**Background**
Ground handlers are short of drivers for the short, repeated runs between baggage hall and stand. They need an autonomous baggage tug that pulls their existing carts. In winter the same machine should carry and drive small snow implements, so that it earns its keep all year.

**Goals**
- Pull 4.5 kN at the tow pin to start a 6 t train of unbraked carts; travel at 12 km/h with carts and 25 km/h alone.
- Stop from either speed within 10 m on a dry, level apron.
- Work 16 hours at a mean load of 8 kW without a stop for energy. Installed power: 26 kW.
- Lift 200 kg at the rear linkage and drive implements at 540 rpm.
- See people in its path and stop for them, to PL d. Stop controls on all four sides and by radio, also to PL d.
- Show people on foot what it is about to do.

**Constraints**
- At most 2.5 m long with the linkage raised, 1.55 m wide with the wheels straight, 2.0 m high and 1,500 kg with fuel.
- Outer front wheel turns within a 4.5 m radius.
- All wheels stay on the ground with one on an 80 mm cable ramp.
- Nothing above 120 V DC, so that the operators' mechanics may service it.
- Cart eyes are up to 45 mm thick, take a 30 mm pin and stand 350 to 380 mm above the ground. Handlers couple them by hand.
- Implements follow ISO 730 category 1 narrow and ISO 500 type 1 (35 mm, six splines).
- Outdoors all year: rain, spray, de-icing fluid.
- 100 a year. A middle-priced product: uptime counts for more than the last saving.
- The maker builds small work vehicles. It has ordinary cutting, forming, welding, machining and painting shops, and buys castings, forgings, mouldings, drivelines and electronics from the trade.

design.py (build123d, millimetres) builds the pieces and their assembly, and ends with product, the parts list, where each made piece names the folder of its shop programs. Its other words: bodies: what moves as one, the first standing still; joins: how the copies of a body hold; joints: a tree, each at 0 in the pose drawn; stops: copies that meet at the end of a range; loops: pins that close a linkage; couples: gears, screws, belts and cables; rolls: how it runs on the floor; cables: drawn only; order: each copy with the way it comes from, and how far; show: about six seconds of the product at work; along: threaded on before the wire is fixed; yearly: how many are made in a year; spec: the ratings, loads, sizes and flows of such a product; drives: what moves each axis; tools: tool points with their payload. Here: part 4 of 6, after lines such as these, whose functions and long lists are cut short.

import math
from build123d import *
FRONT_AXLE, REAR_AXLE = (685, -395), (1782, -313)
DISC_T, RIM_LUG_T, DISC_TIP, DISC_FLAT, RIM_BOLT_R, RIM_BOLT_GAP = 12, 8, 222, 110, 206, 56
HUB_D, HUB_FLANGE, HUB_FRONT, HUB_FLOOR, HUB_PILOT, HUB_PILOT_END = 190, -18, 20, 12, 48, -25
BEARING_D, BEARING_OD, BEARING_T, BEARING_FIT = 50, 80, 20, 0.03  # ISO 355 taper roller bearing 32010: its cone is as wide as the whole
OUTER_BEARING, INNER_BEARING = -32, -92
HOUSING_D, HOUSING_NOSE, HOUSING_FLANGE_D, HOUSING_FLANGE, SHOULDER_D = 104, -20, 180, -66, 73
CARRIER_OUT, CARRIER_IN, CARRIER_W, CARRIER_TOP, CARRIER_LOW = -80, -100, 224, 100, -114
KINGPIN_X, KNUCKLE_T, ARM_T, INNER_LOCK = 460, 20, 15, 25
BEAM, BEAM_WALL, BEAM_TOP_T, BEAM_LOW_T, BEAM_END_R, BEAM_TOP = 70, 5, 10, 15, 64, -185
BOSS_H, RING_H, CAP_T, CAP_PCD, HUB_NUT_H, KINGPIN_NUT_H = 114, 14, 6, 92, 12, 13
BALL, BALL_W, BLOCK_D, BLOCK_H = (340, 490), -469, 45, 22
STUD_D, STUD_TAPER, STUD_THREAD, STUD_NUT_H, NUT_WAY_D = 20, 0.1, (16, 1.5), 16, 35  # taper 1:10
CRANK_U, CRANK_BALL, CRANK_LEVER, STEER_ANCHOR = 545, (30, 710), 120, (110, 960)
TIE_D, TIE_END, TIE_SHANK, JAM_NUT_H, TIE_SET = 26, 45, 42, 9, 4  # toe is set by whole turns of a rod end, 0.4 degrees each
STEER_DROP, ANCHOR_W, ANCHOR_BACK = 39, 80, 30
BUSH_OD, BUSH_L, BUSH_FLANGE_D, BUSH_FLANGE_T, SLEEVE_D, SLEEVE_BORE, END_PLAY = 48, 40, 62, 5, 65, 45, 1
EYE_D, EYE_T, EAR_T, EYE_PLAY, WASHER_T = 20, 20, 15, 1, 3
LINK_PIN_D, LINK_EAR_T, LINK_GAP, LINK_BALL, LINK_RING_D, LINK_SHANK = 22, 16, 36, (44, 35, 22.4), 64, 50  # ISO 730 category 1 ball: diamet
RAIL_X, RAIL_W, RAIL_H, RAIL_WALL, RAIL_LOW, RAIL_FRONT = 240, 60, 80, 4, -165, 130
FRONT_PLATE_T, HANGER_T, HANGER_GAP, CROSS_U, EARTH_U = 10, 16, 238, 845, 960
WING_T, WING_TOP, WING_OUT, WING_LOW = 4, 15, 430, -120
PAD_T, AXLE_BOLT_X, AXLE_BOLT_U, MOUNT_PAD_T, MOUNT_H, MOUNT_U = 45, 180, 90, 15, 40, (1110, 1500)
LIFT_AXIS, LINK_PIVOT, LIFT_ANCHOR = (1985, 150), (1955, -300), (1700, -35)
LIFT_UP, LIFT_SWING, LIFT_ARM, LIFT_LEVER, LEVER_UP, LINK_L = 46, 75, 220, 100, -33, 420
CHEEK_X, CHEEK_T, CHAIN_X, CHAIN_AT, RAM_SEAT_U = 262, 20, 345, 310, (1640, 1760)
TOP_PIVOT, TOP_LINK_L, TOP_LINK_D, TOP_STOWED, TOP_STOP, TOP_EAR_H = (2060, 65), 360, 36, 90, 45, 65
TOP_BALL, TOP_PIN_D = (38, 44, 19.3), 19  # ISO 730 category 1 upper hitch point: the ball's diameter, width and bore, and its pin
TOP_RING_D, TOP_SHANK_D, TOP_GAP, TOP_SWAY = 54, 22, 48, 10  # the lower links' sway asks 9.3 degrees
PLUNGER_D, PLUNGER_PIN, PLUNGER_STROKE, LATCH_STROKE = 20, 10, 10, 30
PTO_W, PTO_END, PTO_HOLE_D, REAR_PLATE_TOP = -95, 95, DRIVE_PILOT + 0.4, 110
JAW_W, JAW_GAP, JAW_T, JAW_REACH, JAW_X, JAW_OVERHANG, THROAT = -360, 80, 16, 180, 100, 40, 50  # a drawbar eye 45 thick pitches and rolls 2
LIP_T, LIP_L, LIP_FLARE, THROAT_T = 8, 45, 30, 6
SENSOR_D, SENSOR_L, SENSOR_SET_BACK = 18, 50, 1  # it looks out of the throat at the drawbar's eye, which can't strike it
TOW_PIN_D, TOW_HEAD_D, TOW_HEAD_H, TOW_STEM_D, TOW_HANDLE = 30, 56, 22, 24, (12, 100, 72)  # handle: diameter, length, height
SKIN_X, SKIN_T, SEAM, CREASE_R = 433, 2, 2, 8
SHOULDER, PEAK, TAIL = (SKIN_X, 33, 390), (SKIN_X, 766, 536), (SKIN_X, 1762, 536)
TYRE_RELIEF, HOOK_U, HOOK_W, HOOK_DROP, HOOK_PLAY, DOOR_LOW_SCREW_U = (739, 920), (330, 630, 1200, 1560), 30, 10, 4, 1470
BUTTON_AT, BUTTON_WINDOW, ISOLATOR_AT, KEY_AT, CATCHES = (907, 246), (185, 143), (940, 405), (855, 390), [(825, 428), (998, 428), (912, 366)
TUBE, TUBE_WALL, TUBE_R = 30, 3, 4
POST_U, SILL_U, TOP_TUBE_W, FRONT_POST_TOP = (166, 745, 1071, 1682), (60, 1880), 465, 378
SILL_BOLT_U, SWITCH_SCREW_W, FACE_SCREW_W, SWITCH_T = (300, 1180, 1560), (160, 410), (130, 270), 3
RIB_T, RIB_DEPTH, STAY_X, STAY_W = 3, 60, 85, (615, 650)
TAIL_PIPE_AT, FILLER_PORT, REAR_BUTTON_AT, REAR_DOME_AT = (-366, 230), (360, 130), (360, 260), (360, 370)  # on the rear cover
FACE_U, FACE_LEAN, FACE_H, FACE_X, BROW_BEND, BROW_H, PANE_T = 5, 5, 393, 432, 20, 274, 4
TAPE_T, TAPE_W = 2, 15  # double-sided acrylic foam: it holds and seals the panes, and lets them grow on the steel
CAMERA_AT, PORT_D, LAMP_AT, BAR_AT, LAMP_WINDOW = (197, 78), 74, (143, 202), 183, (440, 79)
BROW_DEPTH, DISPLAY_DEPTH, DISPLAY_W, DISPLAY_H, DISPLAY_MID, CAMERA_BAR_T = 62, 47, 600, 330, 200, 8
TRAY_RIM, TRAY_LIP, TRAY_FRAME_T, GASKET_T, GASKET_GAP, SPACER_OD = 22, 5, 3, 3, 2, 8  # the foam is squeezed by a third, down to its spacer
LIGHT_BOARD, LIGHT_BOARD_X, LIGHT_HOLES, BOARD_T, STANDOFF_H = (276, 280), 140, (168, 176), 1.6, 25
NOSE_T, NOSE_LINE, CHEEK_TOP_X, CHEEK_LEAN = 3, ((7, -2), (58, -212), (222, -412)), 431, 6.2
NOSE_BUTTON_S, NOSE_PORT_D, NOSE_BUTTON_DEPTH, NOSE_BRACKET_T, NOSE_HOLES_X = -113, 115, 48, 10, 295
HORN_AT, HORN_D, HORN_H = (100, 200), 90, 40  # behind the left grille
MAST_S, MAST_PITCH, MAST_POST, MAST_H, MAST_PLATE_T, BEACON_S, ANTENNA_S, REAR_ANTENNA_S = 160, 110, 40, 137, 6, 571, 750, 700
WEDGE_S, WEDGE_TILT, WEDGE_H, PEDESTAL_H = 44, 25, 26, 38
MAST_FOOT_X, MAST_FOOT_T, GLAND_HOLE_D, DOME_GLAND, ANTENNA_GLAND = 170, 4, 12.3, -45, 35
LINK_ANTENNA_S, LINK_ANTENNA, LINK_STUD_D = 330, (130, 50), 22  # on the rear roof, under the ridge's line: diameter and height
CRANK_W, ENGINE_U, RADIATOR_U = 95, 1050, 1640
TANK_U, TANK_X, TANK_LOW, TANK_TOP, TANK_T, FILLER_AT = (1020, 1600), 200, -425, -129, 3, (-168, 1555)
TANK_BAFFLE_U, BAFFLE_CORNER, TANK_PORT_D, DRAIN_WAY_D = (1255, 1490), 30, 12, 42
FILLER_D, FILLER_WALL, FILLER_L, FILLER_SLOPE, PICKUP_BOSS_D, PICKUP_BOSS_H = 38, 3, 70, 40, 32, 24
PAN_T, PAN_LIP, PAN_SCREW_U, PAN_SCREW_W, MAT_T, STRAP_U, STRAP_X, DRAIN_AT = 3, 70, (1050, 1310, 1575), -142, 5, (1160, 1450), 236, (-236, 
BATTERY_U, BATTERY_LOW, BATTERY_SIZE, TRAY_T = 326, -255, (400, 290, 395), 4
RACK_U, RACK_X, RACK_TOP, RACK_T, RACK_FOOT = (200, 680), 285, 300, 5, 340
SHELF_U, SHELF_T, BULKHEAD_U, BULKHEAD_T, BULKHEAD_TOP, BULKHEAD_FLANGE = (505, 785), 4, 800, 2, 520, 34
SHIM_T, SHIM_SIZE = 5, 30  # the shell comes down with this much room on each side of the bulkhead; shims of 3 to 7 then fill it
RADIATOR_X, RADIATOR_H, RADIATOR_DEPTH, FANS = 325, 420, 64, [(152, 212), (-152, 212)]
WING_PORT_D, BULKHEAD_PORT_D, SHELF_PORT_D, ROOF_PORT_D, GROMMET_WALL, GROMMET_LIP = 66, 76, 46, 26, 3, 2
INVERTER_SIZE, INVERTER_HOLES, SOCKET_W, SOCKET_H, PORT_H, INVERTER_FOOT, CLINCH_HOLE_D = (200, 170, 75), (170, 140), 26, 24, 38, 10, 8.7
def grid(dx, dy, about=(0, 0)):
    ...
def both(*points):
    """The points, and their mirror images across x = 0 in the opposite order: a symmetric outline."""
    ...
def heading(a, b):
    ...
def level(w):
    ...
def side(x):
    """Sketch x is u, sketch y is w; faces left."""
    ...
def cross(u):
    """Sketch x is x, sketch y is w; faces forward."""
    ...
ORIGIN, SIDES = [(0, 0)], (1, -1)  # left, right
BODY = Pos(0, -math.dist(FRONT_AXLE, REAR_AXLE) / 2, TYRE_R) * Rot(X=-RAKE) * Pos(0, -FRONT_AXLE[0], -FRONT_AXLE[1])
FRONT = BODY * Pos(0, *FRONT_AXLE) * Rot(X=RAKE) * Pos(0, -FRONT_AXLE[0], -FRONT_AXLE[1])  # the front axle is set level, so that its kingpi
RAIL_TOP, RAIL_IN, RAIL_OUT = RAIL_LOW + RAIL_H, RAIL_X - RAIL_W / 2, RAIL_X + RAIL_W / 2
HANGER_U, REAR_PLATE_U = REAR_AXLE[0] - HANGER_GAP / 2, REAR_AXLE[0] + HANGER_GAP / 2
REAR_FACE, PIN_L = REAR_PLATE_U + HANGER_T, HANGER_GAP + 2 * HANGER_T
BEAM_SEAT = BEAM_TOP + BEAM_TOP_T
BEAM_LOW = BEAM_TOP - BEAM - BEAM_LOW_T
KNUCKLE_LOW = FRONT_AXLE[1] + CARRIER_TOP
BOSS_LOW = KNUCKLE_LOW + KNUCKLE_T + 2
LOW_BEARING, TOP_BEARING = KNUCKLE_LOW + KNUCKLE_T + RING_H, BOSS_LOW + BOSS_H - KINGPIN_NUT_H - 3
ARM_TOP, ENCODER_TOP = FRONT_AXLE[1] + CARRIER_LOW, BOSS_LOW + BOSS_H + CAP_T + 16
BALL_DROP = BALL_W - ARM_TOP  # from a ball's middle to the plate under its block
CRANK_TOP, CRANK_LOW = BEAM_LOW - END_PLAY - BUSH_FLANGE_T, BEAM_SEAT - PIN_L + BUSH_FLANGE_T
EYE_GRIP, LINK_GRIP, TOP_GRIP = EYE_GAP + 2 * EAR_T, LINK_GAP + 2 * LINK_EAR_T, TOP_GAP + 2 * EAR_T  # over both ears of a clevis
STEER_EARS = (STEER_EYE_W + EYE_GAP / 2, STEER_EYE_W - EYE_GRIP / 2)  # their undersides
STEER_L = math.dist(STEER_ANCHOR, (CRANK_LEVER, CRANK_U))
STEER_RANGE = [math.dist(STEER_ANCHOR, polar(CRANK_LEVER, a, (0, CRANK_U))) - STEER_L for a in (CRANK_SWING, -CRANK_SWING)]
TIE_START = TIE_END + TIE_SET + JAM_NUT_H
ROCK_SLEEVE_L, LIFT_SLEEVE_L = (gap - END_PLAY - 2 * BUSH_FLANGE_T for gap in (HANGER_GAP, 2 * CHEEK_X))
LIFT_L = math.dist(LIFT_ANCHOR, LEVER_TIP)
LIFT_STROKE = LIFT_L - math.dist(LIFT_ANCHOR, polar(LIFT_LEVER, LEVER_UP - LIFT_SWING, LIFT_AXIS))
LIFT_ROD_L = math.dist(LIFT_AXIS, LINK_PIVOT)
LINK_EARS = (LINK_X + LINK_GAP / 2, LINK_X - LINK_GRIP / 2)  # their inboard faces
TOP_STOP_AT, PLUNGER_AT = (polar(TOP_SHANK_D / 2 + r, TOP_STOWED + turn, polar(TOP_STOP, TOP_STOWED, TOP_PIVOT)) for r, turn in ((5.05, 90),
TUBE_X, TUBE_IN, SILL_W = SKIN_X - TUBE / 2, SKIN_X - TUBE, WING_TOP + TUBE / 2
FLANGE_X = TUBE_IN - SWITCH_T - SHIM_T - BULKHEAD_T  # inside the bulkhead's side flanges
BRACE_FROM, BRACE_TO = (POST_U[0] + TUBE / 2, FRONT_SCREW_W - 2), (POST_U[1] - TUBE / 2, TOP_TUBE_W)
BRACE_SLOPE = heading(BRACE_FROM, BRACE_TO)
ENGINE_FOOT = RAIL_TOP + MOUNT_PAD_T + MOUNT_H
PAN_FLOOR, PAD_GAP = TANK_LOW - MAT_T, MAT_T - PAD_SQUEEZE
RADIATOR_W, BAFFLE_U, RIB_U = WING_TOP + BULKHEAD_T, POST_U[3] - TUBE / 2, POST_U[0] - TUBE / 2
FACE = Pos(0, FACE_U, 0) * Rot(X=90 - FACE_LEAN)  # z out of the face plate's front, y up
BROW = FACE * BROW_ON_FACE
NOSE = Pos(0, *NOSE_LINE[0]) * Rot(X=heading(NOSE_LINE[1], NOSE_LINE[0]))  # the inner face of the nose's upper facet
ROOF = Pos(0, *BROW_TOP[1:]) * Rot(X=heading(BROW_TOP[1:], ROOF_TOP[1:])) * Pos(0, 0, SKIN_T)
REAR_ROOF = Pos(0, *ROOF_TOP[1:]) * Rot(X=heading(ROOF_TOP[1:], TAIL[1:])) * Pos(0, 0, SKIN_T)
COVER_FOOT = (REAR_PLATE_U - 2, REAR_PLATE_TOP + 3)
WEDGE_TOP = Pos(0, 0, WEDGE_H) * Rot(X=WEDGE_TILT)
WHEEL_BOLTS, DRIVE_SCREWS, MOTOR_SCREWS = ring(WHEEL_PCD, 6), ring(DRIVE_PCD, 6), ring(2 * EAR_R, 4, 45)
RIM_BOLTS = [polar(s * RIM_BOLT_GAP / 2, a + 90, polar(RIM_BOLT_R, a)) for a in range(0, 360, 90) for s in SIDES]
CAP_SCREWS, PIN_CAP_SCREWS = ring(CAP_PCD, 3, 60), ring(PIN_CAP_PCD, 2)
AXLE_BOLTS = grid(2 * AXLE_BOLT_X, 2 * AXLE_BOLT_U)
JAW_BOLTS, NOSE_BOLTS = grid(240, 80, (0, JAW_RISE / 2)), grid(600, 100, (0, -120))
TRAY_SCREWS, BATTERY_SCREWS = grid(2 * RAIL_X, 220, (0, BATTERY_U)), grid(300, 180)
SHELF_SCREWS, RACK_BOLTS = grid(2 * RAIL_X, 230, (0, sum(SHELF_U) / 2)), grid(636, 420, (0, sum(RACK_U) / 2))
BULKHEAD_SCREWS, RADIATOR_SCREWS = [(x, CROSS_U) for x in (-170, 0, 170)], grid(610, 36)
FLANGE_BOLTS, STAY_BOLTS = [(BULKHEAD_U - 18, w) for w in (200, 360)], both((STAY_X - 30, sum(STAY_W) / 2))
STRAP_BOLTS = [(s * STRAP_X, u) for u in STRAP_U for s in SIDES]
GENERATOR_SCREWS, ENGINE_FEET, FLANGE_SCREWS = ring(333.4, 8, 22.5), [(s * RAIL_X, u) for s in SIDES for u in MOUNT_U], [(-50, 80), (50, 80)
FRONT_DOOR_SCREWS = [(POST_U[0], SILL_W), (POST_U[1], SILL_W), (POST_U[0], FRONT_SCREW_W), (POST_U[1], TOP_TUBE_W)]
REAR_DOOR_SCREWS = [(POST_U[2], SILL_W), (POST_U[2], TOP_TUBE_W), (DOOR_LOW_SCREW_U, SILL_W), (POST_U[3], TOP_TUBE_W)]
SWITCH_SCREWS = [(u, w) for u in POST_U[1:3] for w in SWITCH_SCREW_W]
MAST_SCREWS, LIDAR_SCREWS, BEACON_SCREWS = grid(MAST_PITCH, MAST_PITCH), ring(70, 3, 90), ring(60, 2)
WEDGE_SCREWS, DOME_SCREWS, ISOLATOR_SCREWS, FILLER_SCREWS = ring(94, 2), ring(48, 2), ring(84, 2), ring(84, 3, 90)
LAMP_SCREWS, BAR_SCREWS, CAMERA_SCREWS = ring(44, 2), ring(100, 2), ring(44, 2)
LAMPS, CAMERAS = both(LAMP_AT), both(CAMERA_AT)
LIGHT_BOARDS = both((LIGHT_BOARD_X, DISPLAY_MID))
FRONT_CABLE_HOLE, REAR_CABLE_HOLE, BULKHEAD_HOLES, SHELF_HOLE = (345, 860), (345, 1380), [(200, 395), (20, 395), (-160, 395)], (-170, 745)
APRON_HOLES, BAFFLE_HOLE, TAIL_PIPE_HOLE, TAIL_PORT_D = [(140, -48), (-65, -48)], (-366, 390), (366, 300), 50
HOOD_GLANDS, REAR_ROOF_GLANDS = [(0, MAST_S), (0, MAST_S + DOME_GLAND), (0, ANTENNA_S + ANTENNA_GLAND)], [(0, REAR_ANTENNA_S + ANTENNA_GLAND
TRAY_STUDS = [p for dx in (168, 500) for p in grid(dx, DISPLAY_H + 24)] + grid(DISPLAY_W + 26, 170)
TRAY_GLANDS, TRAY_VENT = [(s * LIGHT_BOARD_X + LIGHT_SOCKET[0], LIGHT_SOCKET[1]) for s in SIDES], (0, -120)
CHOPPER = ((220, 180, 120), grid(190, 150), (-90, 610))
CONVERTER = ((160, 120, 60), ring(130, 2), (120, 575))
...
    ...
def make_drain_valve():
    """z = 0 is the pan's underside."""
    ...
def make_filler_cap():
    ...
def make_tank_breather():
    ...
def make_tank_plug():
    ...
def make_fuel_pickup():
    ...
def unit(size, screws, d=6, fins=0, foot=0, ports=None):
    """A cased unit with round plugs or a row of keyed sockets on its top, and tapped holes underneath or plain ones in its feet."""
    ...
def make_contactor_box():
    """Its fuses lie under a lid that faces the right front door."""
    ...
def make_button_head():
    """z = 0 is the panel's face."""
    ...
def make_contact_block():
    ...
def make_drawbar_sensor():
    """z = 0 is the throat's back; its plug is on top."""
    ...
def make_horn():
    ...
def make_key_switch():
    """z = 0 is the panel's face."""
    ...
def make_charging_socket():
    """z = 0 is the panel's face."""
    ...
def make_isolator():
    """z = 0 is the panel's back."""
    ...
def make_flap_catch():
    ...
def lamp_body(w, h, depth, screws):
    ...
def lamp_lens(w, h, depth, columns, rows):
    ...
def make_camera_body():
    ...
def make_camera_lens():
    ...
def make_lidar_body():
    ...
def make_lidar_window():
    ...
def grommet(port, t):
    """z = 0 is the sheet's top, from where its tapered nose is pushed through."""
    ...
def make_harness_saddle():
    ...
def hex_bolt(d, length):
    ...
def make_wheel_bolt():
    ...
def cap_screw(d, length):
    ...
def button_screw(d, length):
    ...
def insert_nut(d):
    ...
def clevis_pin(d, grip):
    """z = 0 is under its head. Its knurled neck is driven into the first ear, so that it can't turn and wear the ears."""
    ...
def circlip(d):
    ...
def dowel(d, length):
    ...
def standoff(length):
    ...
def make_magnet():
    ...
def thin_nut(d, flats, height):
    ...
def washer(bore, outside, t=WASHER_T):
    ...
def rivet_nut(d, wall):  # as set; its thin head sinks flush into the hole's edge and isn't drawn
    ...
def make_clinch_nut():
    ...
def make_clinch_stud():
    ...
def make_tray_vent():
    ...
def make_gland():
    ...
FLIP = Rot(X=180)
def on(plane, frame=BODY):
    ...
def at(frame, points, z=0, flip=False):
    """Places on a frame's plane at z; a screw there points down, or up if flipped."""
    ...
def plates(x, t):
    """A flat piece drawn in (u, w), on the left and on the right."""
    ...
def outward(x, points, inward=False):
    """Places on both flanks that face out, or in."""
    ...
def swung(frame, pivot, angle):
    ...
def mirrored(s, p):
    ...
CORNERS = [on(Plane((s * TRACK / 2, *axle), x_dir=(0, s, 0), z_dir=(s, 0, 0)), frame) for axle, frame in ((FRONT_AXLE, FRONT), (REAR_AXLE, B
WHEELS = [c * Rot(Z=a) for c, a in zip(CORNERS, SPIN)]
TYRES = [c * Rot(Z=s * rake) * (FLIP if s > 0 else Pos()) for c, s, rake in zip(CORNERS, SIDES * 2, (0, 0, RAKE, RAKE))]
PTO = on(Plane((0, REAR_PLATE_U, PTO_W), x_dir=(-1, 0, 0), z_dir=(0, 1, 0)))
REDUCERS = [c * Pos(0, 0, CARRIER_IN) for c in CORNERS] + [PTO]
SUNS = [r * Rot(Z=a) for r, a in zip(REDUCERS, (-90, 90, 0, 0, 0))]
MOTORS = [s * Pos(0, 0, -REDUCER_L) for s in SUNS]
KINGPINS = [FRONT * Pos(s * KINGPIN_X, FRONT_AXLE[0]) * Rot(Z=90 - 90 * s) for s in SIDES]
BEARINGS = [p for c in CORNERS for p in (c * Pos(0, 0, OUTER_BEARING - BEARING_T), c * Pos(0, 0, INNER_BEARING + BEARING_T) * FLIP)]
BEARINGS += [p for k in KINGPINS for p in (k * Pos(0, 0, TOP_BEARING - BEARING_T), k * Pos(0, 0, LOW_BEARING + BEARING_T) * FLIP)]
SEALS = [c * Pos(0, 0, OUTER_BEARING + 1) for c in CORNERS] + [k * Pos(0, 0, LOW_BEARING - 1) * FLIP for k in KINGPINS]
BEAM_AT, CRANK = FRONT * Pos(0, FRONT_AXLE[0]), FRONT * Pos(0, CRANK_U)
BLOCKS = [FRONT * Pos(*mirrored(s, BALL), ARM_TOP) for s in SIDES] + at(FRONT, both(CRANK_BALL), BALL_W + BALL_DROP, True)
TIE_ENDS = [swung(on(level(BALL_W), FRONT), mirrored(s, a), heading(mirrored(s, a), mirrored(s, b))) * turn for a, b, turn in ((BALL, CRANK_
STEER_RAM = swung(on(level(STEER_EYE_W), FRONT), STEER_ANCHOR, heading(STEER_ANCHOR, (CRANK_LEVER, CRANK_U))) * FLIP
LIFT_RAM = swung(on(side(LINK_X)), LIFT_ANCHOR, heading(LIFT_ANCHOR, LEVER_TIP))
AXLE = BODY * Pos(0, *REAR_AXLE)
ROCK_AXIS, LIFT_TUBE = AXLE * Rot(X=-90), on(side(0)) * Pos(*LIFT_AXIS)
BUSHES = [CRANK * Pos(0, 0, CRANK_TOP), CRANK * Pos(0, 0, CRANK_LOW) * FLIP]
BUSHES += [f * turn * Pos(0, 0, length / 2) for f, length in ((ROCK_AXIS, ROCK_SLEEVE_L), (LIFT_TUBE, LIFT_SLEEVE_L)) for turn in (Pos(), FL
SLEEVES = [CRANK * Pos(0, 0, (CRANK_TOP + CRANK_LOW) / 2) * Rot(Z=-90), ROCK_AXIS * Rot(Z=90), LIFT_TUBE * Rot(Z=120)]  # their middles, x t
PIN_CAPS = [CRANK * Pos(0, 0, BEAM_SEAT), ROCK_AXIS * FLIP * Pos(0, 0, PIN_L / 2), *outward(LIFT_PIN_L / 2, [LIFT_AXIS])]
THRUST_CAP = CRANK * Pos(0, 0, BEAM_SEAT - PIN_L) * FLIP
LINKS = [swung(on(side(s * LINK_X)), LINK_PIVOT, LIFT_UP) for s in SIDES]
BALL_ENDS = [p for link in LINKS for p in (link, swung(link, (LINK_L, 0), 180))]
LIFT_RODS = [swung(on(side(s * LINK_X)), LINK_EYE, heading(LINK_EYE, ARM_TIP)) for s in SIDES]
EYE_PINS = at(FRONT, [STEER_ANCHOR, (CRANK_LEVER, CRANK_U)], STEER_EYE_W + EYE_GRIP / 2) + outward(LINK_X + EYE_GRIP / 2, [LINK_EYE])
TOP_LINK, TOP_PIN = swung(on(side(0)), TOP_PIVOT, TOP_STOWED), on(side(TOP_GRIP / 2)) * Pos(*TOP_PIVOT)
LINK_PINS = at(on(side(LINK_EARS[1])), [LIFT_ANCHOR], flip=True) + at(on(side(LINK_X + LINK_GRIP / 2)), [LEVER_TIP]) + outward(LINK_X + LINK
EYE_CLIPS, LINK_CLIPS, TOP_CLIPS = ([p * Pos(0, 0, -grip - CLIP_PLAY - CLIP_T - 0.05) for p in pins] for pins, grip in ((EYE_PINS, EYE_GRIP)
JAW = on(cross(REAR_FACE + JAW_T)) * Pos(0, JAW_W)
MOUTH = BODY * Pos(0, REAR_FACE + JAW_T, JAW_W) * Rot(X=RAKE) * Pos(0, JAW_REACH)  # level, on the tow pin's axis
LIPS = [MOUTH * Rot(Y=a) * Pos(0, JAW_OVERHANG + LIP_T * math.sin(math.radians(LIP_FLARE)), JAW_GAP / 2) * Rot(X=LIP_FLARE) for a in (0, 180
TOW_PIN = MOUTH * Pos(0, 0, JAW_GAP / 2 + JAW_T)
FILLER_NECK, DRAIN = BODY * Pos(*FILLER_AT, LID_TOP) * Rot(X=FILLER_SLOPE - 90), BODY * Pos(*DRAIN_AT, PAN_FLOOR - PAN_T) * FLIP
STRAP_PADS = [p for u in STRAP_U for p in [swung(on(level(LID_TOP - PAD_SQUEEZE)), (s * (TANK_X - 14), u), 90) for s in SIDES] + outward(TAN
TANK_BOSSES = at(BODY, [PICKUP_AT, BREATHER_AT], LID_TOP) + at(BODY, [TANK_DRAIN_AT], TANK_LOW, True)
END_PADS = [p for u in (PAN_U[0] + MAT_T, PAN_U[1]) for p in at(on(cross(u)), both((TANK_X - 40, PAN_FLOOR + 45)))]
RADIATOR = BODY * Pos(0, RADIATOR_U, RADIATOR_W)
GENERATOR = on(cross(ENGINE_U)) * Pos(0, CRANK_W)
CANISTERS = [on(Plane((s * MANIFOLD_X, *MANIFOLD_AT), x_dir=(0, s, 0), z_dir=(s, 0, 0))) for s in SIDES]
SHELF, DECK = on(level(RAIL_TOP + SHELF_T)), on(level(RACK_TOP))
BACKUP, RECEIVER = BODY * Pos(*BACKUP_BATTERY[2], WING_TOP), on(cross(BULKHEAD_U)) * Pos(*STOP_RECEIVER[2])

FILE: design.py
HORN = on(side(TUBE_IN - SWITCH_T)) * Pos(*HORN_AT) * FLIP
INVERTERS = [p * Rot(Z=a) for p, a in zip(outward(RACK_X, LEG_INVERTERS), (0, 0, 180, 180))] + [swung(DECK, p, 90) for p in DECK_INVERTERS]

REAR_COVER = BODY * Pos(0, *COVER_FOOT) * Rot(Z=180) * Rot(X=180 - heading(COVER_FOOT, TAIL[1:]))
BUTTONS = outward(TUBE_IN, [BUTTON_AT]) + [BODY * NOSE * Pos(0, NOSE_BUTTON_S, -NOSE_BUTTON_DEPTH), REAR_COVER * Pos(*REAR_BUTTON_AT, SKIN_T)]
CONTACTS = [b * Pos(0, 0, -t) for b, t in zip(BUTTONS, (SWITCH_T, SWITCH_T, NOSE_T, SKIN_T))]
(KEY, CHARGER), FILLER = outward(TUBE_IN, [KEY_AT]), REAR_COVER * Pos(*FILLER_PORT)
ON_BRACE = [Pos(0, u, BRACE_FROM[1] + (u - BRACE_FROM[0]) * math.tan(math.radians(BRACE_SLOPE))) * Rot(X=BRACE_SLOPE) for u in HOOK_U[:2]]
HOOKS = [BODY * tube * Pos(s * SKIN_X, 0, TUBE / 2) * Rot(Z=90 - 90 * s) for s in SIDES for tube in ON_BRACE + [Pos(0, u, TOP_TUBE_W) for u in HOOK_U[2:]]]
ISOLATORS = outward(TUBE_IN - SWITCH_T, [ISOLATOR_AT])
FACE_AT, BROW_AT, ROOF_AT = BODY * FACE, BODY * BROW, BODY * ROOF
MAST, WEDGE, BEACON = (ROOF_AT * Pos(0, s) for s in (MAST_S, WEDGE_S, BEACON_S))
LIDAR, DOMES = MAST * Pos(0, 0, MAST_H + MAST_PLATE_T), [WEDGE * WEDGE_TOP, REAR_COVER * Pos(*REAR_DOME_AT, SKIN_T)]
HOOD_SCREWS = [on(place) for place in hood_screws()]
ANTENNAS = [ROOF_AT * Pos(0, ANTENNA_S), BODY * REAR_ROOF * Pos(0, REAR_ANTENNA_S)]
LINK_PLACE = BODY * REAR_ROOF * Pos(0, LINK_ANTENNA_S)
LAMP_PLACES, BAR_PLACE = at(BROW_AT, LAMPS, -BROW_DEPTH), BROW_AT * Pos(0, BAR_AT, -BROW_DEPTH)
LIGHT_PLACES = at(FACE_AT, LIGHT_BOARDS, STANDOFF_H - DISPLAY_DEPTH - SKIN_T)
CAMERA_PLACES = at(BROW_AT, CAMERAS, -BROW_DEPTH)
STANDOFFS = [p for b in LIGHT_BOARDS for p in at(FACE_AT, grid(*LIGHT_HOLES, b), -DISPLAY_DEPTH - SKIN_T)]
SILL_BOLTS = [(s * TUBE_X, u) for s in SIDES for u in SILL_BOLT_U]
LATCH, PLUNGER = on(side(TOP_GAP / 2)) * Pos(*PLUNGER_AT), TOW_PIN * Pos(0, -TOW_HEAD_D / 2 - 1, LATCH_H) * Rot(X=90)
DRAWBAR_SENSOR = MOUTH * Pos(0, -THROAT - THROAT_T) * Rot(X=90)
PAN_SCREWS, FACE_SCREWS, EARTH_BOLTS = [(u, PAN_SCREW_W) for u in PAN_SCREW_U], [(POST_U[0], w) for w in FACE_SCREW_W], both((RAIL_X, EARTH_U))
BUFFERS = at(BODY, both((RAIL_X, REAR_AXLE[0])), RAIL_LOW, True)
RAIL_NUTS = at(BODY, TRAY_SCREWS, RAIL_LOW, True) + at(BODY, SHELF_SCREWS + EARTH_BOLTS + BULKHEAD_SCREWS, RAIL_TOP) + outward(RAIL_OUT, PAN_SCREWS) + BUFFERS
TUBE_NUTS = outward(SKIN_X, FRONT_DOOR_SCREWS + REAR_DOOR_SCREWS) + outward(TUBE_IN, SWITCH_SCREWS, True) + outward(TUBE_IN, FACE_SCREWS, True)
TRAY_AT = FACE_AT * Pos(0, DISPLAY_MID)
*TRAY_PORTS, VENT = at(TRAY_AT, [*TRAY_GLANDS, TRAY_VENT], -DISPLAY_DEPTH - SKIN_T, True)
GLANDS = at(ROOF_AT, HOOD_GLANDS) + at(BODY * REAR_ROOF, REAR_ROOF_GLANDS)
CLINCH_NUTS = [p for i in INVERTERS for p in at(i, grid(*INVERTER_HOLES), -RACK_T, True)] + outward(TUBE_IN, FLANGE_BOLTS) + at(on(cross(RIB_U - 2 * RIB_T)), STAY_BOLTS)
APRON_FACE = on(cross(RADIATOR_U - RADIATOR_DEPTH / 2 - 8 - BULKHEAD_T))
LAMP, BAR = (66, 62, 70), (146, 26, 56)  # width, height, depth

if __name__ == "__main__":
    def copies(piece, places):
        return [place * piece for place in places]

    assembly = Compound(children=[
        # Frame
        *copies(make_rail(), at(BODY, both((RAIL_X, 0)), RAIL_LOW + RAIL_H / 2)),  # Rail
        BODY * Pos(0, CROSS_U, RAIL_LOW + RAIL_H / 2) * make_cross_tube(),  # Cross tube-1
        on(cross(RAIL_FRONT)) * make_front_plate(),  # Front plate-1
        on(cross(HANGER_U)) * make_hanger(),  # Hanger-1
        on(cross(REAR_FACE)) * make_rear_plate(),  # Rear plate-1
        BODY * make_left_wing(),  # Left wing-1
        BODY * make_right_wing(),  # Right wing-1
        *copies(grommet(WING_PORT_D, WING_T), at(BODY, [mirrored(s, p) for s in SIDES for p in (FRONT_CABLE_HOLE, REAR_CABLE_HOLE)], WING_TOP)),  # Wing grommet
        *copies(rivet_nut(8, RAIL_WALL), RAIL_NUTS),  # Rail nut
        *copies(hex_bolt(8, 16), at(BODY, EARTH_BOLTS, RAIL_TOP)),  # Earth bolt
        *copies(make_axle_pad(), at(BEAM_AT, both((AXLE_BOLT_X, 0)), BEAM_SEAT)),  # Axle pad
        *copies(make_mount_pad(), at(BODY, ENGINE_FEET, RAIL_TOP)),  # Mount pad
        *copies(make_lift_cheek(), plates(CHEEK_X, CHEEK_T)),  # Lift cheek
        *copies(make_link_ear(), [swung(p, LINK_PIVOT, -90) for x in (*LINK_EARS, CHAIN_X) for p in plates(x, LINK_EAR_T)]),  # Link ear
        on(level(RAIL_TOP)) * make_ram_seat(),  # Ram seat-1
        *copies(make_ram_lug(), [on(side(x)) * Pos(*LIFT_ANCHOR) for x in LINK_EARS]),  # Ram lug
        *copies(make_top_link_ear(), plates(TOP_GAP / 2, EAR_T)),  # Top link ear
        BODY * Pos(0, REAR_FACE, PTO_W) * make_pto_guard(),  # PTO guard-1
        # Front axle and steering
        BEAM_AT * Pos(0, 0, BEAM_TOP) * make_beam_top(),  # Beam top-1
        BEAM_AT * Pos(0, 0, BEAM_TOP - BEAM / 2) * make_beam_tube(),  # Beam tube-1
        BEAM_AT * Pos(0, 0, BEAM_LOW) * make_beam_bottom(),  # Beam bottom-1
        FRONT * Pos(STEER_ANCHOR[0], STEER_ANCHOR[1] + ANCHOR_BACK, BEAM_LOW) * make_anchor_block(),  # Anchor block-1
        *copies(make_anchor_ear(), [swung(FRONT, (*STEER_ANCHOR, w), 180) for w in STEER_EARS]),  # Anchor ear
        *copies(hex_bolt(16, 35), at(BEAM_AT, AXLE_BOLTS, BEAM_TOP, True)),  # Axle bolt
        *copies(make_kingpin_boss(), [k * Pos(0, 0, BOSS_LOW) for k in KINGPINS]),  # Kingpin boss
        *copies(make_kingpin(), [k * Pos(0, 0, KNUCKLE_LOW) for k in KINGPINS]),  # Kingpin
        *copies(make_seal_ring(), [k * Pos(0, 0, KNUCKLE_LOW + KNUCKLE_T) for k in KINGPINS]),  # Seal ring
        *copies(make_kingpin_spacer(), [k * Pos(0, 0, LOW_BEARING + BEARING_T) for k in KINGPINS]),  # Kingpin spacer
        *copies(lock_nut(KINGPIN_THREAD[0], 65, KINGPIN_NUT_H), [k * Pos(0, 0, TOP_BEARING) for k in KINGPINS]),  # Kingpin nut
        *copies(make_magnet(), [k * Pos(0, 0, KNUCKLE_LOW + KINGPIN_THREAD[3] - MAGNET_H) for k in KINGPINS]),  # Encoder magnet
        *copies(make_kingpin_cap(), [k * Pos(0, 0, BOSS_LOW + BOSS_H) for k in KINGPINS]),  # Kingpin cap
        *copies(cap_screw(5, 16), [p for k in KINGPINS for p in at(k, CAP_SCREWS, BOSS_LOW + BOSS_H + CAP_T)]),  # Kingpin cap screw
        *copies(make_steering_encoder(), [k * Pos(0, 0, BOSS_LOW + BOSS_H + CAP_T) for k in KINGPINS]),  # Steering encoder
        *copies(make_knuckle_plate(), REDUCERS[:2]),  # Knuckle plate
        *copies(make_knuckle_top(), [k * Pos(0, 0, KNUCKLE_LOW) for k in KINGPINS]),  # Knuckle top
        *copies(make_knuckle_gusset(), [k * Pos(CARRIER_X[0], s * 101 + BEAM_TOP_T / 2, KNUCKLE_LOW) * Rot(X=90) for k in KINGPINS for s in SIDES]),  # Knuckle gusset
        *copies(make_steering_arm(), [KINGPINS[0] * Pos(0, 0, ARM_TOP - ARM_T), KINGPINS[1] * Pos(0, 0, ARM_TOP) * FLIP]),  # Steering arm
        *copies(make_stud_block(), BLOCKS),  # Stud block
        *copies(make_ball_stud(), [b * Pos(0, 0, BALL_DROP) for b in BLOCKS]),  # Ball stud
        *copies(make_ball_housing(), TIE_ENDS),  # Ball housing
        *copies(insert_nut(STUD_THREAD[0]), [b * FLIP for b in BLOCKS]),  # Stud nut
        *copies(make_tie_rod(), [e * Pos(TIE_START, 0) * Rot(Y=90) for e in TIE_ENDS[:2]]),  # Tie rod
        *copies(thin_nut(TIE_THREAD[0], 27, JAM_NUT_H), [e * Pos(TIE_START, 0) * Rot(Y=-90) for e in TIE_ENDS]),  # Jam nut
        SLEEVES[0] * Pos(0, 0, (CRANK_LOW - CRANK_TOP) / 2) * make_crank_sleeve(),  # Crank sleeve-1
        CRANK * Pos(0, 0, BALL_W + BALL_DROP) * make_crank_plate(),  # Crank plate-1
        *copies(make_crank_lever(), [CRANK * Pos(0, 0, w) for w in STEER_EARS]),  # Crank lever
        STEER_RAM * actuator_case(STEER_L + STEER_RANGE[0], EYE_D, EYE_T),  # Steering actuator-1
        STEER_RAM * Pos(STEER_L, 0) * actuator_rod(STEER_L + STEER_RANGE[0], EYE_D, EYE_T),  # Steering ram-1
        # Pivots
        *copies(make_bush(), BUSHES),  # Bush
        *copies(make_pivot_pin(), [CRANK * Pos(0, 0, BEAM_SEAT - PIN_L), ROCK_AXIS * Pos(0, 0, -PIN_L / 2)]),  # Pivot pin
        LIFT_TUBE * Pos(0, 0, -LIFT_PIN_L / 2) * make_lift_pin(),  # Lift pin-1
        *copies(make_pin_cap(), PIN_CAPS),  # Pin cap
        THRUST_CAP * make_thrust_cap(),  # Thrust cap-1
        *copies(hex_bolt(12, 25), [c * Pos(0, 0, CAP_T) for c in PIN_CAPS + [THRUST_CAP]]),  # Pin bolt
        *copies(cap_screw(8, 16), [p for c in PIN_CAPS for p in at(c, PIN_CAP_SCREWS, CAP_T)]),  # Pin cap screw
        *copies(clevis_pin(EYE_D, EYE_GRIP), EYE_PINS),  # Eye pin
        *copies(clevis_pin(LINK_PIN_D, LINK_GRIP), LINK_PINS),  # Link pin
        *copies(circlip(EYE_D), EYE_CLIPS),  # Eye clip
        *copies(circlip(LINK_PIN_D), LINK_CLIPS),  # Link clip
        TOP_PIN * clevis_pin(TOP_PIN_D, TOP_GRIP),  # Top pin-1
        *copies(circlip(TOP_PIN_D), TOP_CLIPS),  # Top clip
        *copies(make_grease_nipple(), [s * Pos(SLEEVE_D / 2, 0) * Rot(Y=90) for s in SLEEVES]),  # Grease nipple
        # Rear axle
        AXLE * Rot(Z=90) * make_axle_channel(),  # Axle channel-1
        *copies(make_axle_end(), REDUCERS[2:4]),  # Axle end
        SLEEVES[1] * Pos(0, 0, -ROCK_SLEEVE_L / 2) * make_rock_sleeve(),  # Rock sleeve-1
        *copies(make_buffer(), BUFFERS),  # Buffer
        # Drives
        *copies(motor_stator(angled=False), MOTORS[:2]),  # Motor stator
        *copies(make_motor_rotor(), MOTORS[:2]),  # Motor rotor
        *copies(make_brake_coil(), MOTORS[:2]),  # Brake coil
        *copies(make_brake_disc(), MOTORS[:2]),  # Brake disc
        *copies(make_motor_encoder(), MOTORS[:2]),  # Motor encoder
        *copies(motor_stator(angled=True), MOTORS[2:]),  # Rear motor stator
        *copies(make_motor_rotor(), MOTORS[2:]),  # Rear motor rotor
        *copies(make_brake_coil(), MOTORS[2:]),  # Rear brake coil
        *copies(make_brake_disc(), MOTORS[2:]),  # Rear brake disc
        *copies(make_motor_encoder(), MOTORS[2:]),  # Rear motor encoder
        *copies(cap_screw(10, 30), [p for m in MOTORS for p in at(m, MOTOR_SCREWS, -12, True)]),  # Motor screw
        *copies(make_reducer_case(), REDUCERS[:4]),  # Reducer case
        *copies(make_reducer_sun(), SUNS[:4]),  # Reducer sun
        *copies(make_reducer_output(), [w * Pos(0, 0, CARRIER_IN) for w in WHEELS]),  # Reducer output
        PTO * make_reducer_case(),  # PTO reducer case-1
        PTO * make_reducer_sun(),  # PTO reducer sun-1
        PTO * make_pto_stub(),  # PTO stub-1
        PTO * make_pto_cap(),  # PTO cap-1
        *copies(cap_screw(12, 35), at(PTO, DRIVE_SCREWS, HANGER_T)),  # PTO screw
        # Hubs and wheels
        *copies(make_hub_housing(), CORNERS),  # Hub housing
        *copies(cap_screw(12, 55), [p for c in CORNERS for p in at(c, DRIVE_SCREWS, HOUSING_FLANGE)]),  # Housing screw
        *copies(make_bearing_cup(), BEARINGS),  # Bearing cup
        *copies(make_bearing_cone(), BEARINGS),  # Bearing cone
        *copies(make_seal(), SEALS),  # Seal
        *copies(make_hub_shaft(), WHEELS),  # Hub shaft
        *copies(make_bearing_spacer(), [w * Pos(0, 0, INNER_BEARING + BEARING_T) for w in WHEELS]),  # Bearing spacer
        *copies(make_hub(), WHEELS),  # Hub
        *copies(lock_nut(HUB_THREAD[0], 58, HUB_NUT_H), [w * Pos(0, 0, HUB_FLOOR) for w in WHEELS]),  # Hub nut
        *copies(make_wheel_disc(), WHEELS),  # Wheel disc
        *copies(make_wheel_bolt(), [p for w in WHEELS for p in at(w, WHEEL_BOLTS, DISC_T)]),  # Wheel bolt
        *copies(button_screw(10, 30), [p for w in WHEELS for p in at(w, RIM_BOLTS, DISC_T)]),  # Rim bolt
        *copies(make_rim(), WHEELS),  # Rim
        *copies(make_tyre(), TYRES),  # Tyre
        # Lift and tow jaw
        SLEEVES[2] * Pos(0, 0, -LIFT_SLEEVE_L / 2) * make_lift_sleeve(),  # Lift sleeve-1
        *copies(make_lift_arm(), [swung(on(side(-x - LINK_EAR_T)), LIFT_AXIS, LIFT_UP) for x in LINK_EARS]),  # Lift arm
        *copies(make_lift_lever(), [swung(on(side(x)), LIFT_AXIS, LIFT_UP) for x in LINK_EARS]),  # Lift lever
        *copies(make_lift_rod(), LIFT_RODS),  # Lift rod
        *copies(make_lift_rod_slider(), LIFT_RODS),  # Lift rod slider
        *copies(make_link_ball(), [rod * Pos(LIFT_ROD_L, 0) for rod in LIFT_RODS]),  # Lift rod ball
        *copies(make_lower_link(), [link * Pos(0, 0, -EYE_T / 2) for link in LINKS]),  # Lower link
        *copies(make_ball_end(), BALL_ENDS),  # Ball end
        *copies(make_link_ball(), BALL_ENDS),  # Link ball
        LIFT_RAM * actuator_case(LIFT_L - LIFT_STROKE, LINK_PIN_D, LINK_BALL[1]),  # Lift actuator-1
        LIFT_RAM * Pos(LIFT_L, 0) * actuator_rod(LIFT_L - LIFT_STROKE, LINK_PIN_D, LINK_BALL[1]),  # Lift ram-1
        TOP_LINK * make_top_link(),  # Top link-1
        *copies(make_top_link_ball(), [TOP_LINK, TOP_LINK * Pos(TOP_LINK_L, 0)]),  # Top link ball
        on(side(-TOP_GRIP / 2)) * Pos(*TOP_STOP_AT) * FLIP * hex_bolt(10, 60),  # Stop screw-1
        LATCH * make_latch_body(),  # Latch body-1
        LATCH * make_latch_bolt(),  # Latch bolt-1
        PLUNGER * plunger_body(PLUNGER_STROKE),  # Plunger body-1
        PLUNGER * plunger_pin(PLUNGER_STROKE),  # Plunger pin-1
        JAW * make_jaw_back(),  # Jaw back-1
        MOUTH * Pos(0, 0, JAW_GAP / 2) * make_jaw_plate(),  # Jaw plate-1
        MOUTH * Pos(0, 0, -JAW_GAP / 2 - JAW_T) * make_jaw_floor(),  # Jaw floor-1
        MOUTH * Pos(0, 0, -JAW_GAP / 2) * make_jaw_throat(),  # Jaw throat-1
        *copies(make_jaw_lip(), LIPS),  # Jaw lip
        *copies(washer(17, 30), at(JAW, JAW_BOLTS, flip=True)),  # Jaw washer
        *copies(hex_bolt(16, 35), at(JAW, JAW_BOLTS, -WASHER_T, True)),  # Jaw bolt
        TOW_PIN * make_tow_pin(),  # Tow pin-1
        TOW_PIN * Pos(-TOW_HANDLE[1] / 2, 0, TOW_HANDLE[2]) * Rot(Y=90) * dowel(*TOW_HANDLE[:2]),  # Tow pin handle-1
        PLUNGER * make_latch_ear(),  # Latch ear-1
        DRAWBAR_SENSOR * make_drawbar_sensor(),  # Drawbar sensor-1

        DRAWBAR_SENSOR * thin_nut(SENSOR_D, 24, 4),  # Sensor nut-1
        # Tank
        BODY * make_tank_shell(),  # Tank shell-1
        *copies(make_tank_end(), [on(cross(TANK_U[0] + TANK_T)), on(cross(TANK_U[1]))]),  # Tank end
        *copies(make_tank_baffle(), [on(cross(u)) for u in TANK_BAFFLE_U]),  # Tank baffle
        on(level(TANK_TOP)) * make_tank_lid(),  # Tank lid-1
        FILLER_NECK * make_filler_neck(),  # Filler neck-1
        FILLER * make_fuel_filler(),  # Fuel filler-1
        *copies(cap_screw(5, 12), at(FILLER, FILLER_SCREWS, SKIN_T)),  # Filler screw
        FILLER * Pos(0, 0, FILLER_THREAD[3]) * make_filler_cap(),  # Filler cap-1
        *copies(make_pickup_boss(), TANK_BOSSES),  # Pickup boss
        TANK_BOSSES[0] * Pos(0, 0, PICKUP_BOSS_H) * make_fuel_pickup(),  # Fuel pickup-1
        TANK_BOSSES[1] * Pos(0, 0, PICKUP_BOSS_H) * make_tank_breather(),  # Tank breather-1
        TANK_BOSSES[2] * Pos(0, 0, PICKUP_BOSS_H) * make_tank_plug(),  # Tank plug-1
        on(level(PAN_FLOOR)) * make_tank_mat(),  # Tank mat-1
        *copies(make_tank_pad(), STRAP_PADS + END_PADS),  # Tank pad
        *copies(make_tank_strap(), at(BODY, [(0, u) for u in STRAP_U])),  # Tank strap
        *copies(hex_bolt(8, 20), at(BODY, STRAP_BOLTS, PAN_FLOOR - PAN_T, True)),  # Strap bolt
        *copies(insert_nut(8), at(BODY, STRAP_BOLTS, PAN_FLOOR + PAN_T)),  # Strap nut
        BODY * make_belly_pan(),  # Belly pan-1
        *copies(hex_bolt(8, 20), outward(RAIL_OUT + PAN_T, PAN_SCREWS)),  # Pan bolt
        DRAIN * make_drain_valve(),  # Drain valve-1
        DRAIN * Pos(0, 0, -PAN_T) * FLIP * thin_nut(16, 24, 8),  # Drain nut-1
        # Power unit
        *copies(make_engine_mount(), at(BODY, ENGINE_FEET, RAIL_TOP + MOUNT_PAD_T)),  # Engine mount
        BODY * make_engine(),  # Engine-1
        *copies(hex_bolt(10, 25), at(BODY, ENGINE_FEET, ENGINE_FOOT + 12)),  # Engine bolt
        GENERATOR * make_generator(),  # Generator-1
        *copies(cap_screw(10, 35), at(GENERATOR, GENERATOR_SCREWS, 14)),  # Generator screw
        CANISTERS[0] * canister(120, 300),  # Silencer-1
        CANISTERS[1] * canister(130, 260),  # Air filter-1
        *copies(cap_screw(8, 25), [p for c in CANISTERS for p in at(c, FLANGE_SCREWS, 8)]),  # Manifold screw
        RADIATOR * make_radiator(),  # Radiator-1
        BODY * make_radiator_apron(),  # Radiator apron-1
        *copies(hex_bolt(8, 20), at(BODY * Pos(0, RADIATOR_U), RADIATOR_SCREWS, WING_TOP - WING_T, True)),  # Radiator bolt
        BODY * make_bulkhead(),  # Bulkhead-1
        *copies(hex_bolt(8, 20), at(BODY, BULKHEAD_SCREWS, RAIL_TOP + BULKHEAD_T)),  # Bulkhead bolt
        *copies(make_flange_shim(), [p for plate in plates(FLANGE_X + BULKHEAD_T, SHIM_T) for p in at(plate, FLANGE_BOLTS)]),  # Flange shim
        *copies(cap_screw(6, 16), outward(FLANGE_X, FLANGE_BOLTS, True)),  # Flange screw
        *copies(grommet(BULKHEAD_PORT_D, BULKHEAD_T), at(on(cross(BULKHEAD_U)), BULKHEAD_HOLES) + at(APRON_FACE, APRON_HOLES)),  # Bulkhead grommet
        # Electrics
        BODY * make_battery_tray(),  # Battery tray-1
        BODY * Pos(0, BATTERY_U, BATTERY_LOW) * unit(BATTERY_SIZE, BATTERY_SCREWS, 8, ports=BATTERY_PORTS),  # Battery-1
        *copies(hex_bolt(8, 20), at(BODY * Pos(0, BATTERY_U), BATTERY_SCREWS, BATTERY_LOW - TRAY_T, True)),  # Battery bolt
        *copies(hex_bolt(8, 20), at(BODY, TRAY_SCREWS, RAIL_LOW - TRAY_T, True) + at(SHELF, SHELF_SCREWS)),  # Rail bolt
        on(level(RAIL_TOP)) * make_power_shelf(),  # Power shelf-1
        SHELF * Pos(*SHELF_HOLE) * grommet(SHELF_PORT_D, SHELF_T),  # Shelf grommet-1
        SHELF * Pos(*CHOPPER[2]) * unit(*CHOPPER[:2], fins=11, ports=CHOPPER_PORTS),  # Brake chopper-1
        SHELF * Pos(*CONVERTER[2]) * unit(*CONVERTER[:2], fins=9),  # Converter-1
        SHELF * Pos(*DISTRIBUTOR[2]) * unit(*DISTRIBUTOR[:2]),  # Distributor-1
        SHELF * Pos(*STEERING_CONTACTOR[2]) * unit(*STEERING_CONTACTOR[:2]),  # Steering contactor-1
        SHELF * Pos(*INERTIAL_UNIT[2]) * unit(*INERTIAL_UNIT[:2]),  # Inertial unit-1
        *copies(cap_screw(6, 16), [p for size, screws, spot in SHELF_UNITS for p in at(SHELF * Pos(*spot), screws, -SHELF_T, True)]),  # Shelf screw
        BACKUP * unit(*BACKUP_BATTERY[:2], foot=INVERTER_FOOT, ports=BACKUP_PORTS),  # Backup battery-1
        *copies(cap_screw(6, 16), at(BACKUP, BACKUP_BATTERY[1], INVERTER_FOOT)),  # Backup screw
        RECEIVER * unit(*STOP_RECEIVER[:2]),  # Stop receiver-1
        *copies(cap_screw(6, 12), at(RECEIVER, STOP_RECEIVER[1], -BULKHEAD_T, True)),  # Receiver screw
        BODY * make_rack(),  # Rack-1
        *copies(hex_bolt(8, 20), at(BODY, RACK_BOLTS, WING_TOP - WING_T, True)),  # Rack bolt
        *copies(insert_nut(8), at(BODY, RACK_BOLTS, WING_TOP + RACK_T)),  # Rack nut
        *copies(unit(INVERTER_SIZE, grid(*INVERTER_HOLES), foot=INVERTER_FOOT, ports=INVERTER_PORTS), INVERTERS),  # Inverter
        *copies(make_clinch_nut(), CLINCH_NUTS),  # Clinch nut
        *copies(cap_screw(6, 20), [p for i in INVERTERS for p in at(i, grid(*INVERTER_HOLES), INVERTER_FOOT)]),  # Inverter screw
        DECK * Pos(*COMPUTER[2]) * unit(*COMPUTER[:2], fins=13),  # Computer-1
        DECK * Pos(*SAFETY_CONTROLLER[2]) * unit(*SAFETY_CONTROLLER[:2], ports=SAFETY_PORTS),  # Safety controller-1
        DECK * Pos(*ROUTER[2]) * unit(*ROUTER[:2]),  # Radio unit-1
        DECK * Pos(*CONTACTOR_BOX[2]) * make_contactor_box(),  # Contactor box-1
        *copies(cap_screw(6, 16), [p for size, screws, spot in DECK_UNITS for p in at(DECK * Pos(*spot), screws, -RACK_T, True)]),  # Deck screw
        *copies(standoff(STANDOFF_H), STANDOFFS),  # Standoff
        *copies(cap_screw(3, 8), [p * Pos(0, 0, STANDOFF_H + BOARD_T) for p in STANDOFFS]),  # Board screw
        # Nose
        BODY * make_nose(),  # Nose-1
        *copies(make_cheek(), [BODY * Pos(s * CHEEK_TOP_X, 0) * Rot(Y=s * CHEEK_LEAN) * Location(side(min(0, s * NOSE_T))) for s in SIDES]),  # Cheek
        BODY * make_nose_bracket(),  # Nose bracket-1
        BODY * NOSE * Pos(0, NOSE_BUTTON_S) * make_button_bracket(),  # Button bracket-1
        *copies(hex_bolt(10, 20), at(on(cross(RAIL_FRONT)), NOSE_BOLTS, flip=True)),  # Nose bolt
        *copies(make_button_head(), BUTTONS),  # Stop button
        *copies(make_contact_block(), CONTACTS),  # Contact block
        # Shell
        *copies(make_sill(), [BODY * Pos(s * TUBE_X, 0, SILL_W) * Rot(Y=90 - 90 * s) for s in SIDES]),  # Sill
        *copies(make_top_tube(), [BODY * Pos(s * TUBE_X, 0, TOP_TUBE_W) * Rot(Y=90 - 90 * s) for s in SIDES]),  # Top tube
        *copies(make_front_post(), [swung(BODY, (s * TUBE_X, POST_U[0]), 90 - 90 * s) for s in SIDES]),  # Front post
        *copies(make_post(), [swung(BODY, (s * TUBE_X, u), 90 - 90 * s) for s in SIDES for u in POST_U[1:]]),  # Post
        *copies(make_brace(), [BODY * Pos(s * TUBE_X, *BRACE_FROM) * Rot(X=BRACE_SLOPE) for s in SIDES]),  # Brace
        *copies(make_roof_tube(), at(BODY, [(0, u) for u in POST_U[1::2]], TOP_TUBE_W)),  # Roof tube
        *copies(make_sill_sleeve(), at(BODY, SILL_BOLTS, WING_TOP)),  # Sill sleeve
        *copies(hex_bolt(10, 50), at(BODY, SILL_BOLTS, WING_TOP - WING_T, True)),  # Sill bolt
        *copies(insert_nut(10), at(BODY, SILL_BOLTS, WING_TOP + TUBE)),  # Sill nut
        *copies(rivet_nut(6, TUBE_WALL), TUBE_NUTS),  # Tube nut
        *copies(make_side_skin(), plates(SKIN_X, SKIN_T)),  # Side skin
        ROOF_AT * make_hood(),  # Hood-1
        on(cross(RIB_U)) * make_hood_rib(),  # Hood rib-1
        BODY * REAR_ROOF * make_rear_roof(),  # Rear roof-1
        REAR_COVER * make_rear_cover(),  # Rear cover-1
        on(cross(BAFFLE_U)) * make_radiator_baffle(),  # Radiator baffle-1
        *copies(make_front_door(), plates(SKIN_X, SKIN_T)),  # Front door
        *copies(make_rear_door(), plates(SKIN_X, SKIN_T)),  # Rear door
        *copies(make_door_hook(), HOOKS),  # Door hook
        *copies(button_screw(6, 16), outward(SKIN_X + SKIN_T, FRONT_DOOR_SCREWS + REAR_DOOR_SCREWS)),  # Door screw
        *copies(make_switch_flap(), plates(SKIN_X, SKIN_T)),  # Switch flap
        *copies(make_switch_plate(), plates(TUBE_IN - SWITCH_T, SWITCH_T)),  # Switch plate
        *copies(cap_screw(6, 16), outward(TUBE_IN - SWITCH_T, SWITCH_SCREWS, True)),  # Switch screw
        *copies(cap_screw(6, 12), outward(TUBE_IN - SWITCH_T, CATCHES, True)),  # Catch screw
        *copies(make_flap_catch(), outward(TUBE_IN, CATCHES)),  # Flap catch
        *copies(make_isolator(), ISOLATORS),  # Isolator
        *copies(cap_screw(5, 12), [p for i in ISOLATORS for p in at(i, ISOLATOR_SCREWS, SWITCH_T)]),  # Isolator screw
        KEY * make_key_switch(),  # Key switch-1
        KEY * Pos(0, 0, -SWITCH_T) * make_contact_block(),  # Key contacts-1
        CHARGER * make_charging_socket(),  # Charging socket-1
        CHARGER * Pos(0, 0, -SWITCH_T) * FLIP * thin_nut(22, 27, 6),  # Socket nut-1
        *copies(button_screw(6, 12), HOOD_SCREWS),  # Hood screw
        *copies(make_harness_saddle(), [p * Pos(0, 0, -SKIN_T) for p in HOOD_SCREWS]),  # Harness saddle
        # Face
        FACE_AT * make_face_plate(),  # Face plate-1
        *copies(make_face_bracket(), plates(TUBE_IN - SWITCH_T, SWITCH_T)),  # Face bracket
        *copies(cap_screw(6, 16), outward(TUBE_IN - SWITCH_T, FACE_SCREWS, True)),  # Face screw
        HORN * make_horn(),  # Horn-1
        HORN * Pos(0, 0, -SWITCH_T) * FLIP * hex_bolt(8, 16),  # Horn bolt-1
        TRAY_AT * make_display_tray(),  # Display tray-1
        *copies(make_tray_end(), [on(side(x), TRAY_AT) for x in (DISPLAY_W / 2, -DISPLAY_W / 2 - SKIN_T)]),  # Tray end
        TRAY_AT * Pos(0, 0, TRAY_MOUTH) * make_tray_frame(),  # Tray frame-1
        TRAY_AT * Pos(0, 0, TRAY_MOUTH + TRAY_FRAME_T) * make_tray_gasket(),  # Tray gasket-1
        *copies(washer(5.3, SPACER_OD, GASKET_GAP), at(TRAY_AT, TRAY_STUDS, TRAY_MOUTH + TRAY_FRAME_T)),  # Tray spacer
        VENT * make_tray_vent(),  # Tray vent-1
        *copies(make_clinch_stud(), at(TRAY_AT, TRAY_STUDS, flip=True)),  # Tray stud
        *copies(insert_nut(5), at(TRAY_AT, TRAY_STUDS, TRAY_MOUTH, True)),  # Tray nut
        *copies(make_light_board(), LIGHT_PLACES),  # Light board
        FACE_AT * make_window_tape(),  # Window tape-1
        FACE_AT * Pos(0, 0, TAPE_T) * make_display_window(),  # Display window-1
        *copies(make_trim_tape(), [FACE_AT, FACE_AT * Pos(0, 0, TAPE_T) * Rot(Y=180)]),  # Trim tape
        *copies(make_face_trim(), [FACE_AT * Pos(0, 0, TAPE_T), FACE_AT * Pos(0, 0, TAPE_T + PANE_T) * Rot(Y=180)]),  # Face trim
        *copies(make_grille(), [FACE_AT, FACE_AT * Pos(0, 0, SKIN_T) * Rot(Y=180)]),  # Grille
        BROW_AT * make_visor_tape(),  # Visor tape-1
        BROW_AT * Pos(0, 0, TAPE_T) * make_visor(),  # Visor-1
        BROW_AT * make_brow_tray(),  # Brow tray-1
        BODY * make_brow_stay(),  # Brow stay-1
        *copies(cap_screw(6, 12), at(on(cross(RIB_U)), STAY_BOLTS, flip=True)),  # Stay screw
        BROW_AT * Pos(0, CAMERA_AT[1], -BROW_DEPTH - SKIN_T - CAMERA_BAR_T) * make_camera_bar(),  # Camera bar-1
        *copies(make_camera_body(), CAMERA_PLACES),  # Camera
        *copies(make_camera_lens(), CAMERA_PLACES),  # Camera lens
        *copies(cap_screw(5, 20), [p for c in CAMERA_PLACES for p in at(c, CAMERA_SCREWS, -CAMERA_BAR_T - SKIN_T, True)]),  # Camera screw
        *copies(lamp_body(*LAMP, LAMP_SCREWS), LAMP_PLACES),  # Lamp
        *copies(lamp_lens(*LAMP, 2, 2), LAMP_PLACES),  # Lamp lens
        BAR_PLACE * lamp_body(*BAR, BAR_SCREWS),  # Light bar-1
        BAR_PLACE * lamp_lens(*BAR, 6, 1),  # Light bar lens-1
        *copies(cap_screw(5, 12), [p for c in LAMP_PLACES for p in at(c, LAMP_SCREWS, -SKIN_T, True)] + at(BAR_PLACE, BAR_SCREWS, -SKIN_T, True)),  # Lamp screw
        # Roof
        *copies(grommet(ROOF_PORT_D, SKIN_T), [BEACON, on(cross(BAFFLE_U - SKIN_T)) * Pos(*BAFFLE_HOLE)]),  # Roof grommet
        *copies(make_gland(), GLANDS + TRAY_PORTS),  # Gland
        *copies(thin_nut(12, 18, 6), [g * Pos(0, 0, -SKIN_T) * FLIP for g in GLANDS + TRAY_PORTS + [VENT]]),  # Gland nut
        MAST * Pos(0, 0, -SKIN_T - MAST_FOOT_T) * make_mast_foot(),  # Mast foot-1
        *copies(make_mast_post(), at(MAST, MAST_SCREWS)),  # Mast post
        *copies(button_screw(8, 20), at(MAST, MAST_SCREWS, -SKIN_T - MAST_FOOT_T, True)),  # Roof screw
        *copies(button_screw(8, 16), [a * Pos(0, 0, -SKIN_T) * FLIP for a in ANTENNAS]),  # Antenna screw
        MAST * Pos(0, 0, MAST_H) * make_mast_plate(),  # Mast plate-1
        *copies(cap_screw(8, 20), at(LIDAR, MAST_SCREWS)),  # Mast screw
        LIDAR * make_lidar_body(),  # Lidar-1
        LIDAR * make_lidar_window(),  # Lidar window-1
        *copies(cap_screw(6, 16), at(LIDAR, LIDAR_SCREWS, -MAST_PLATE_T, True)),  # Lidar screw
        WEDGE * make_lidar_wedge(),  # Lidar wedge-1
        *copies(button_screw(5, 16), at(WEDGE, WEDGE_SCREWS, 6)),  # Wedge screw
        *copies(insert_nut(5), at(WEDGE, WEDGE_SCREWS, -SKIN_T, True)),  # Wedge nut
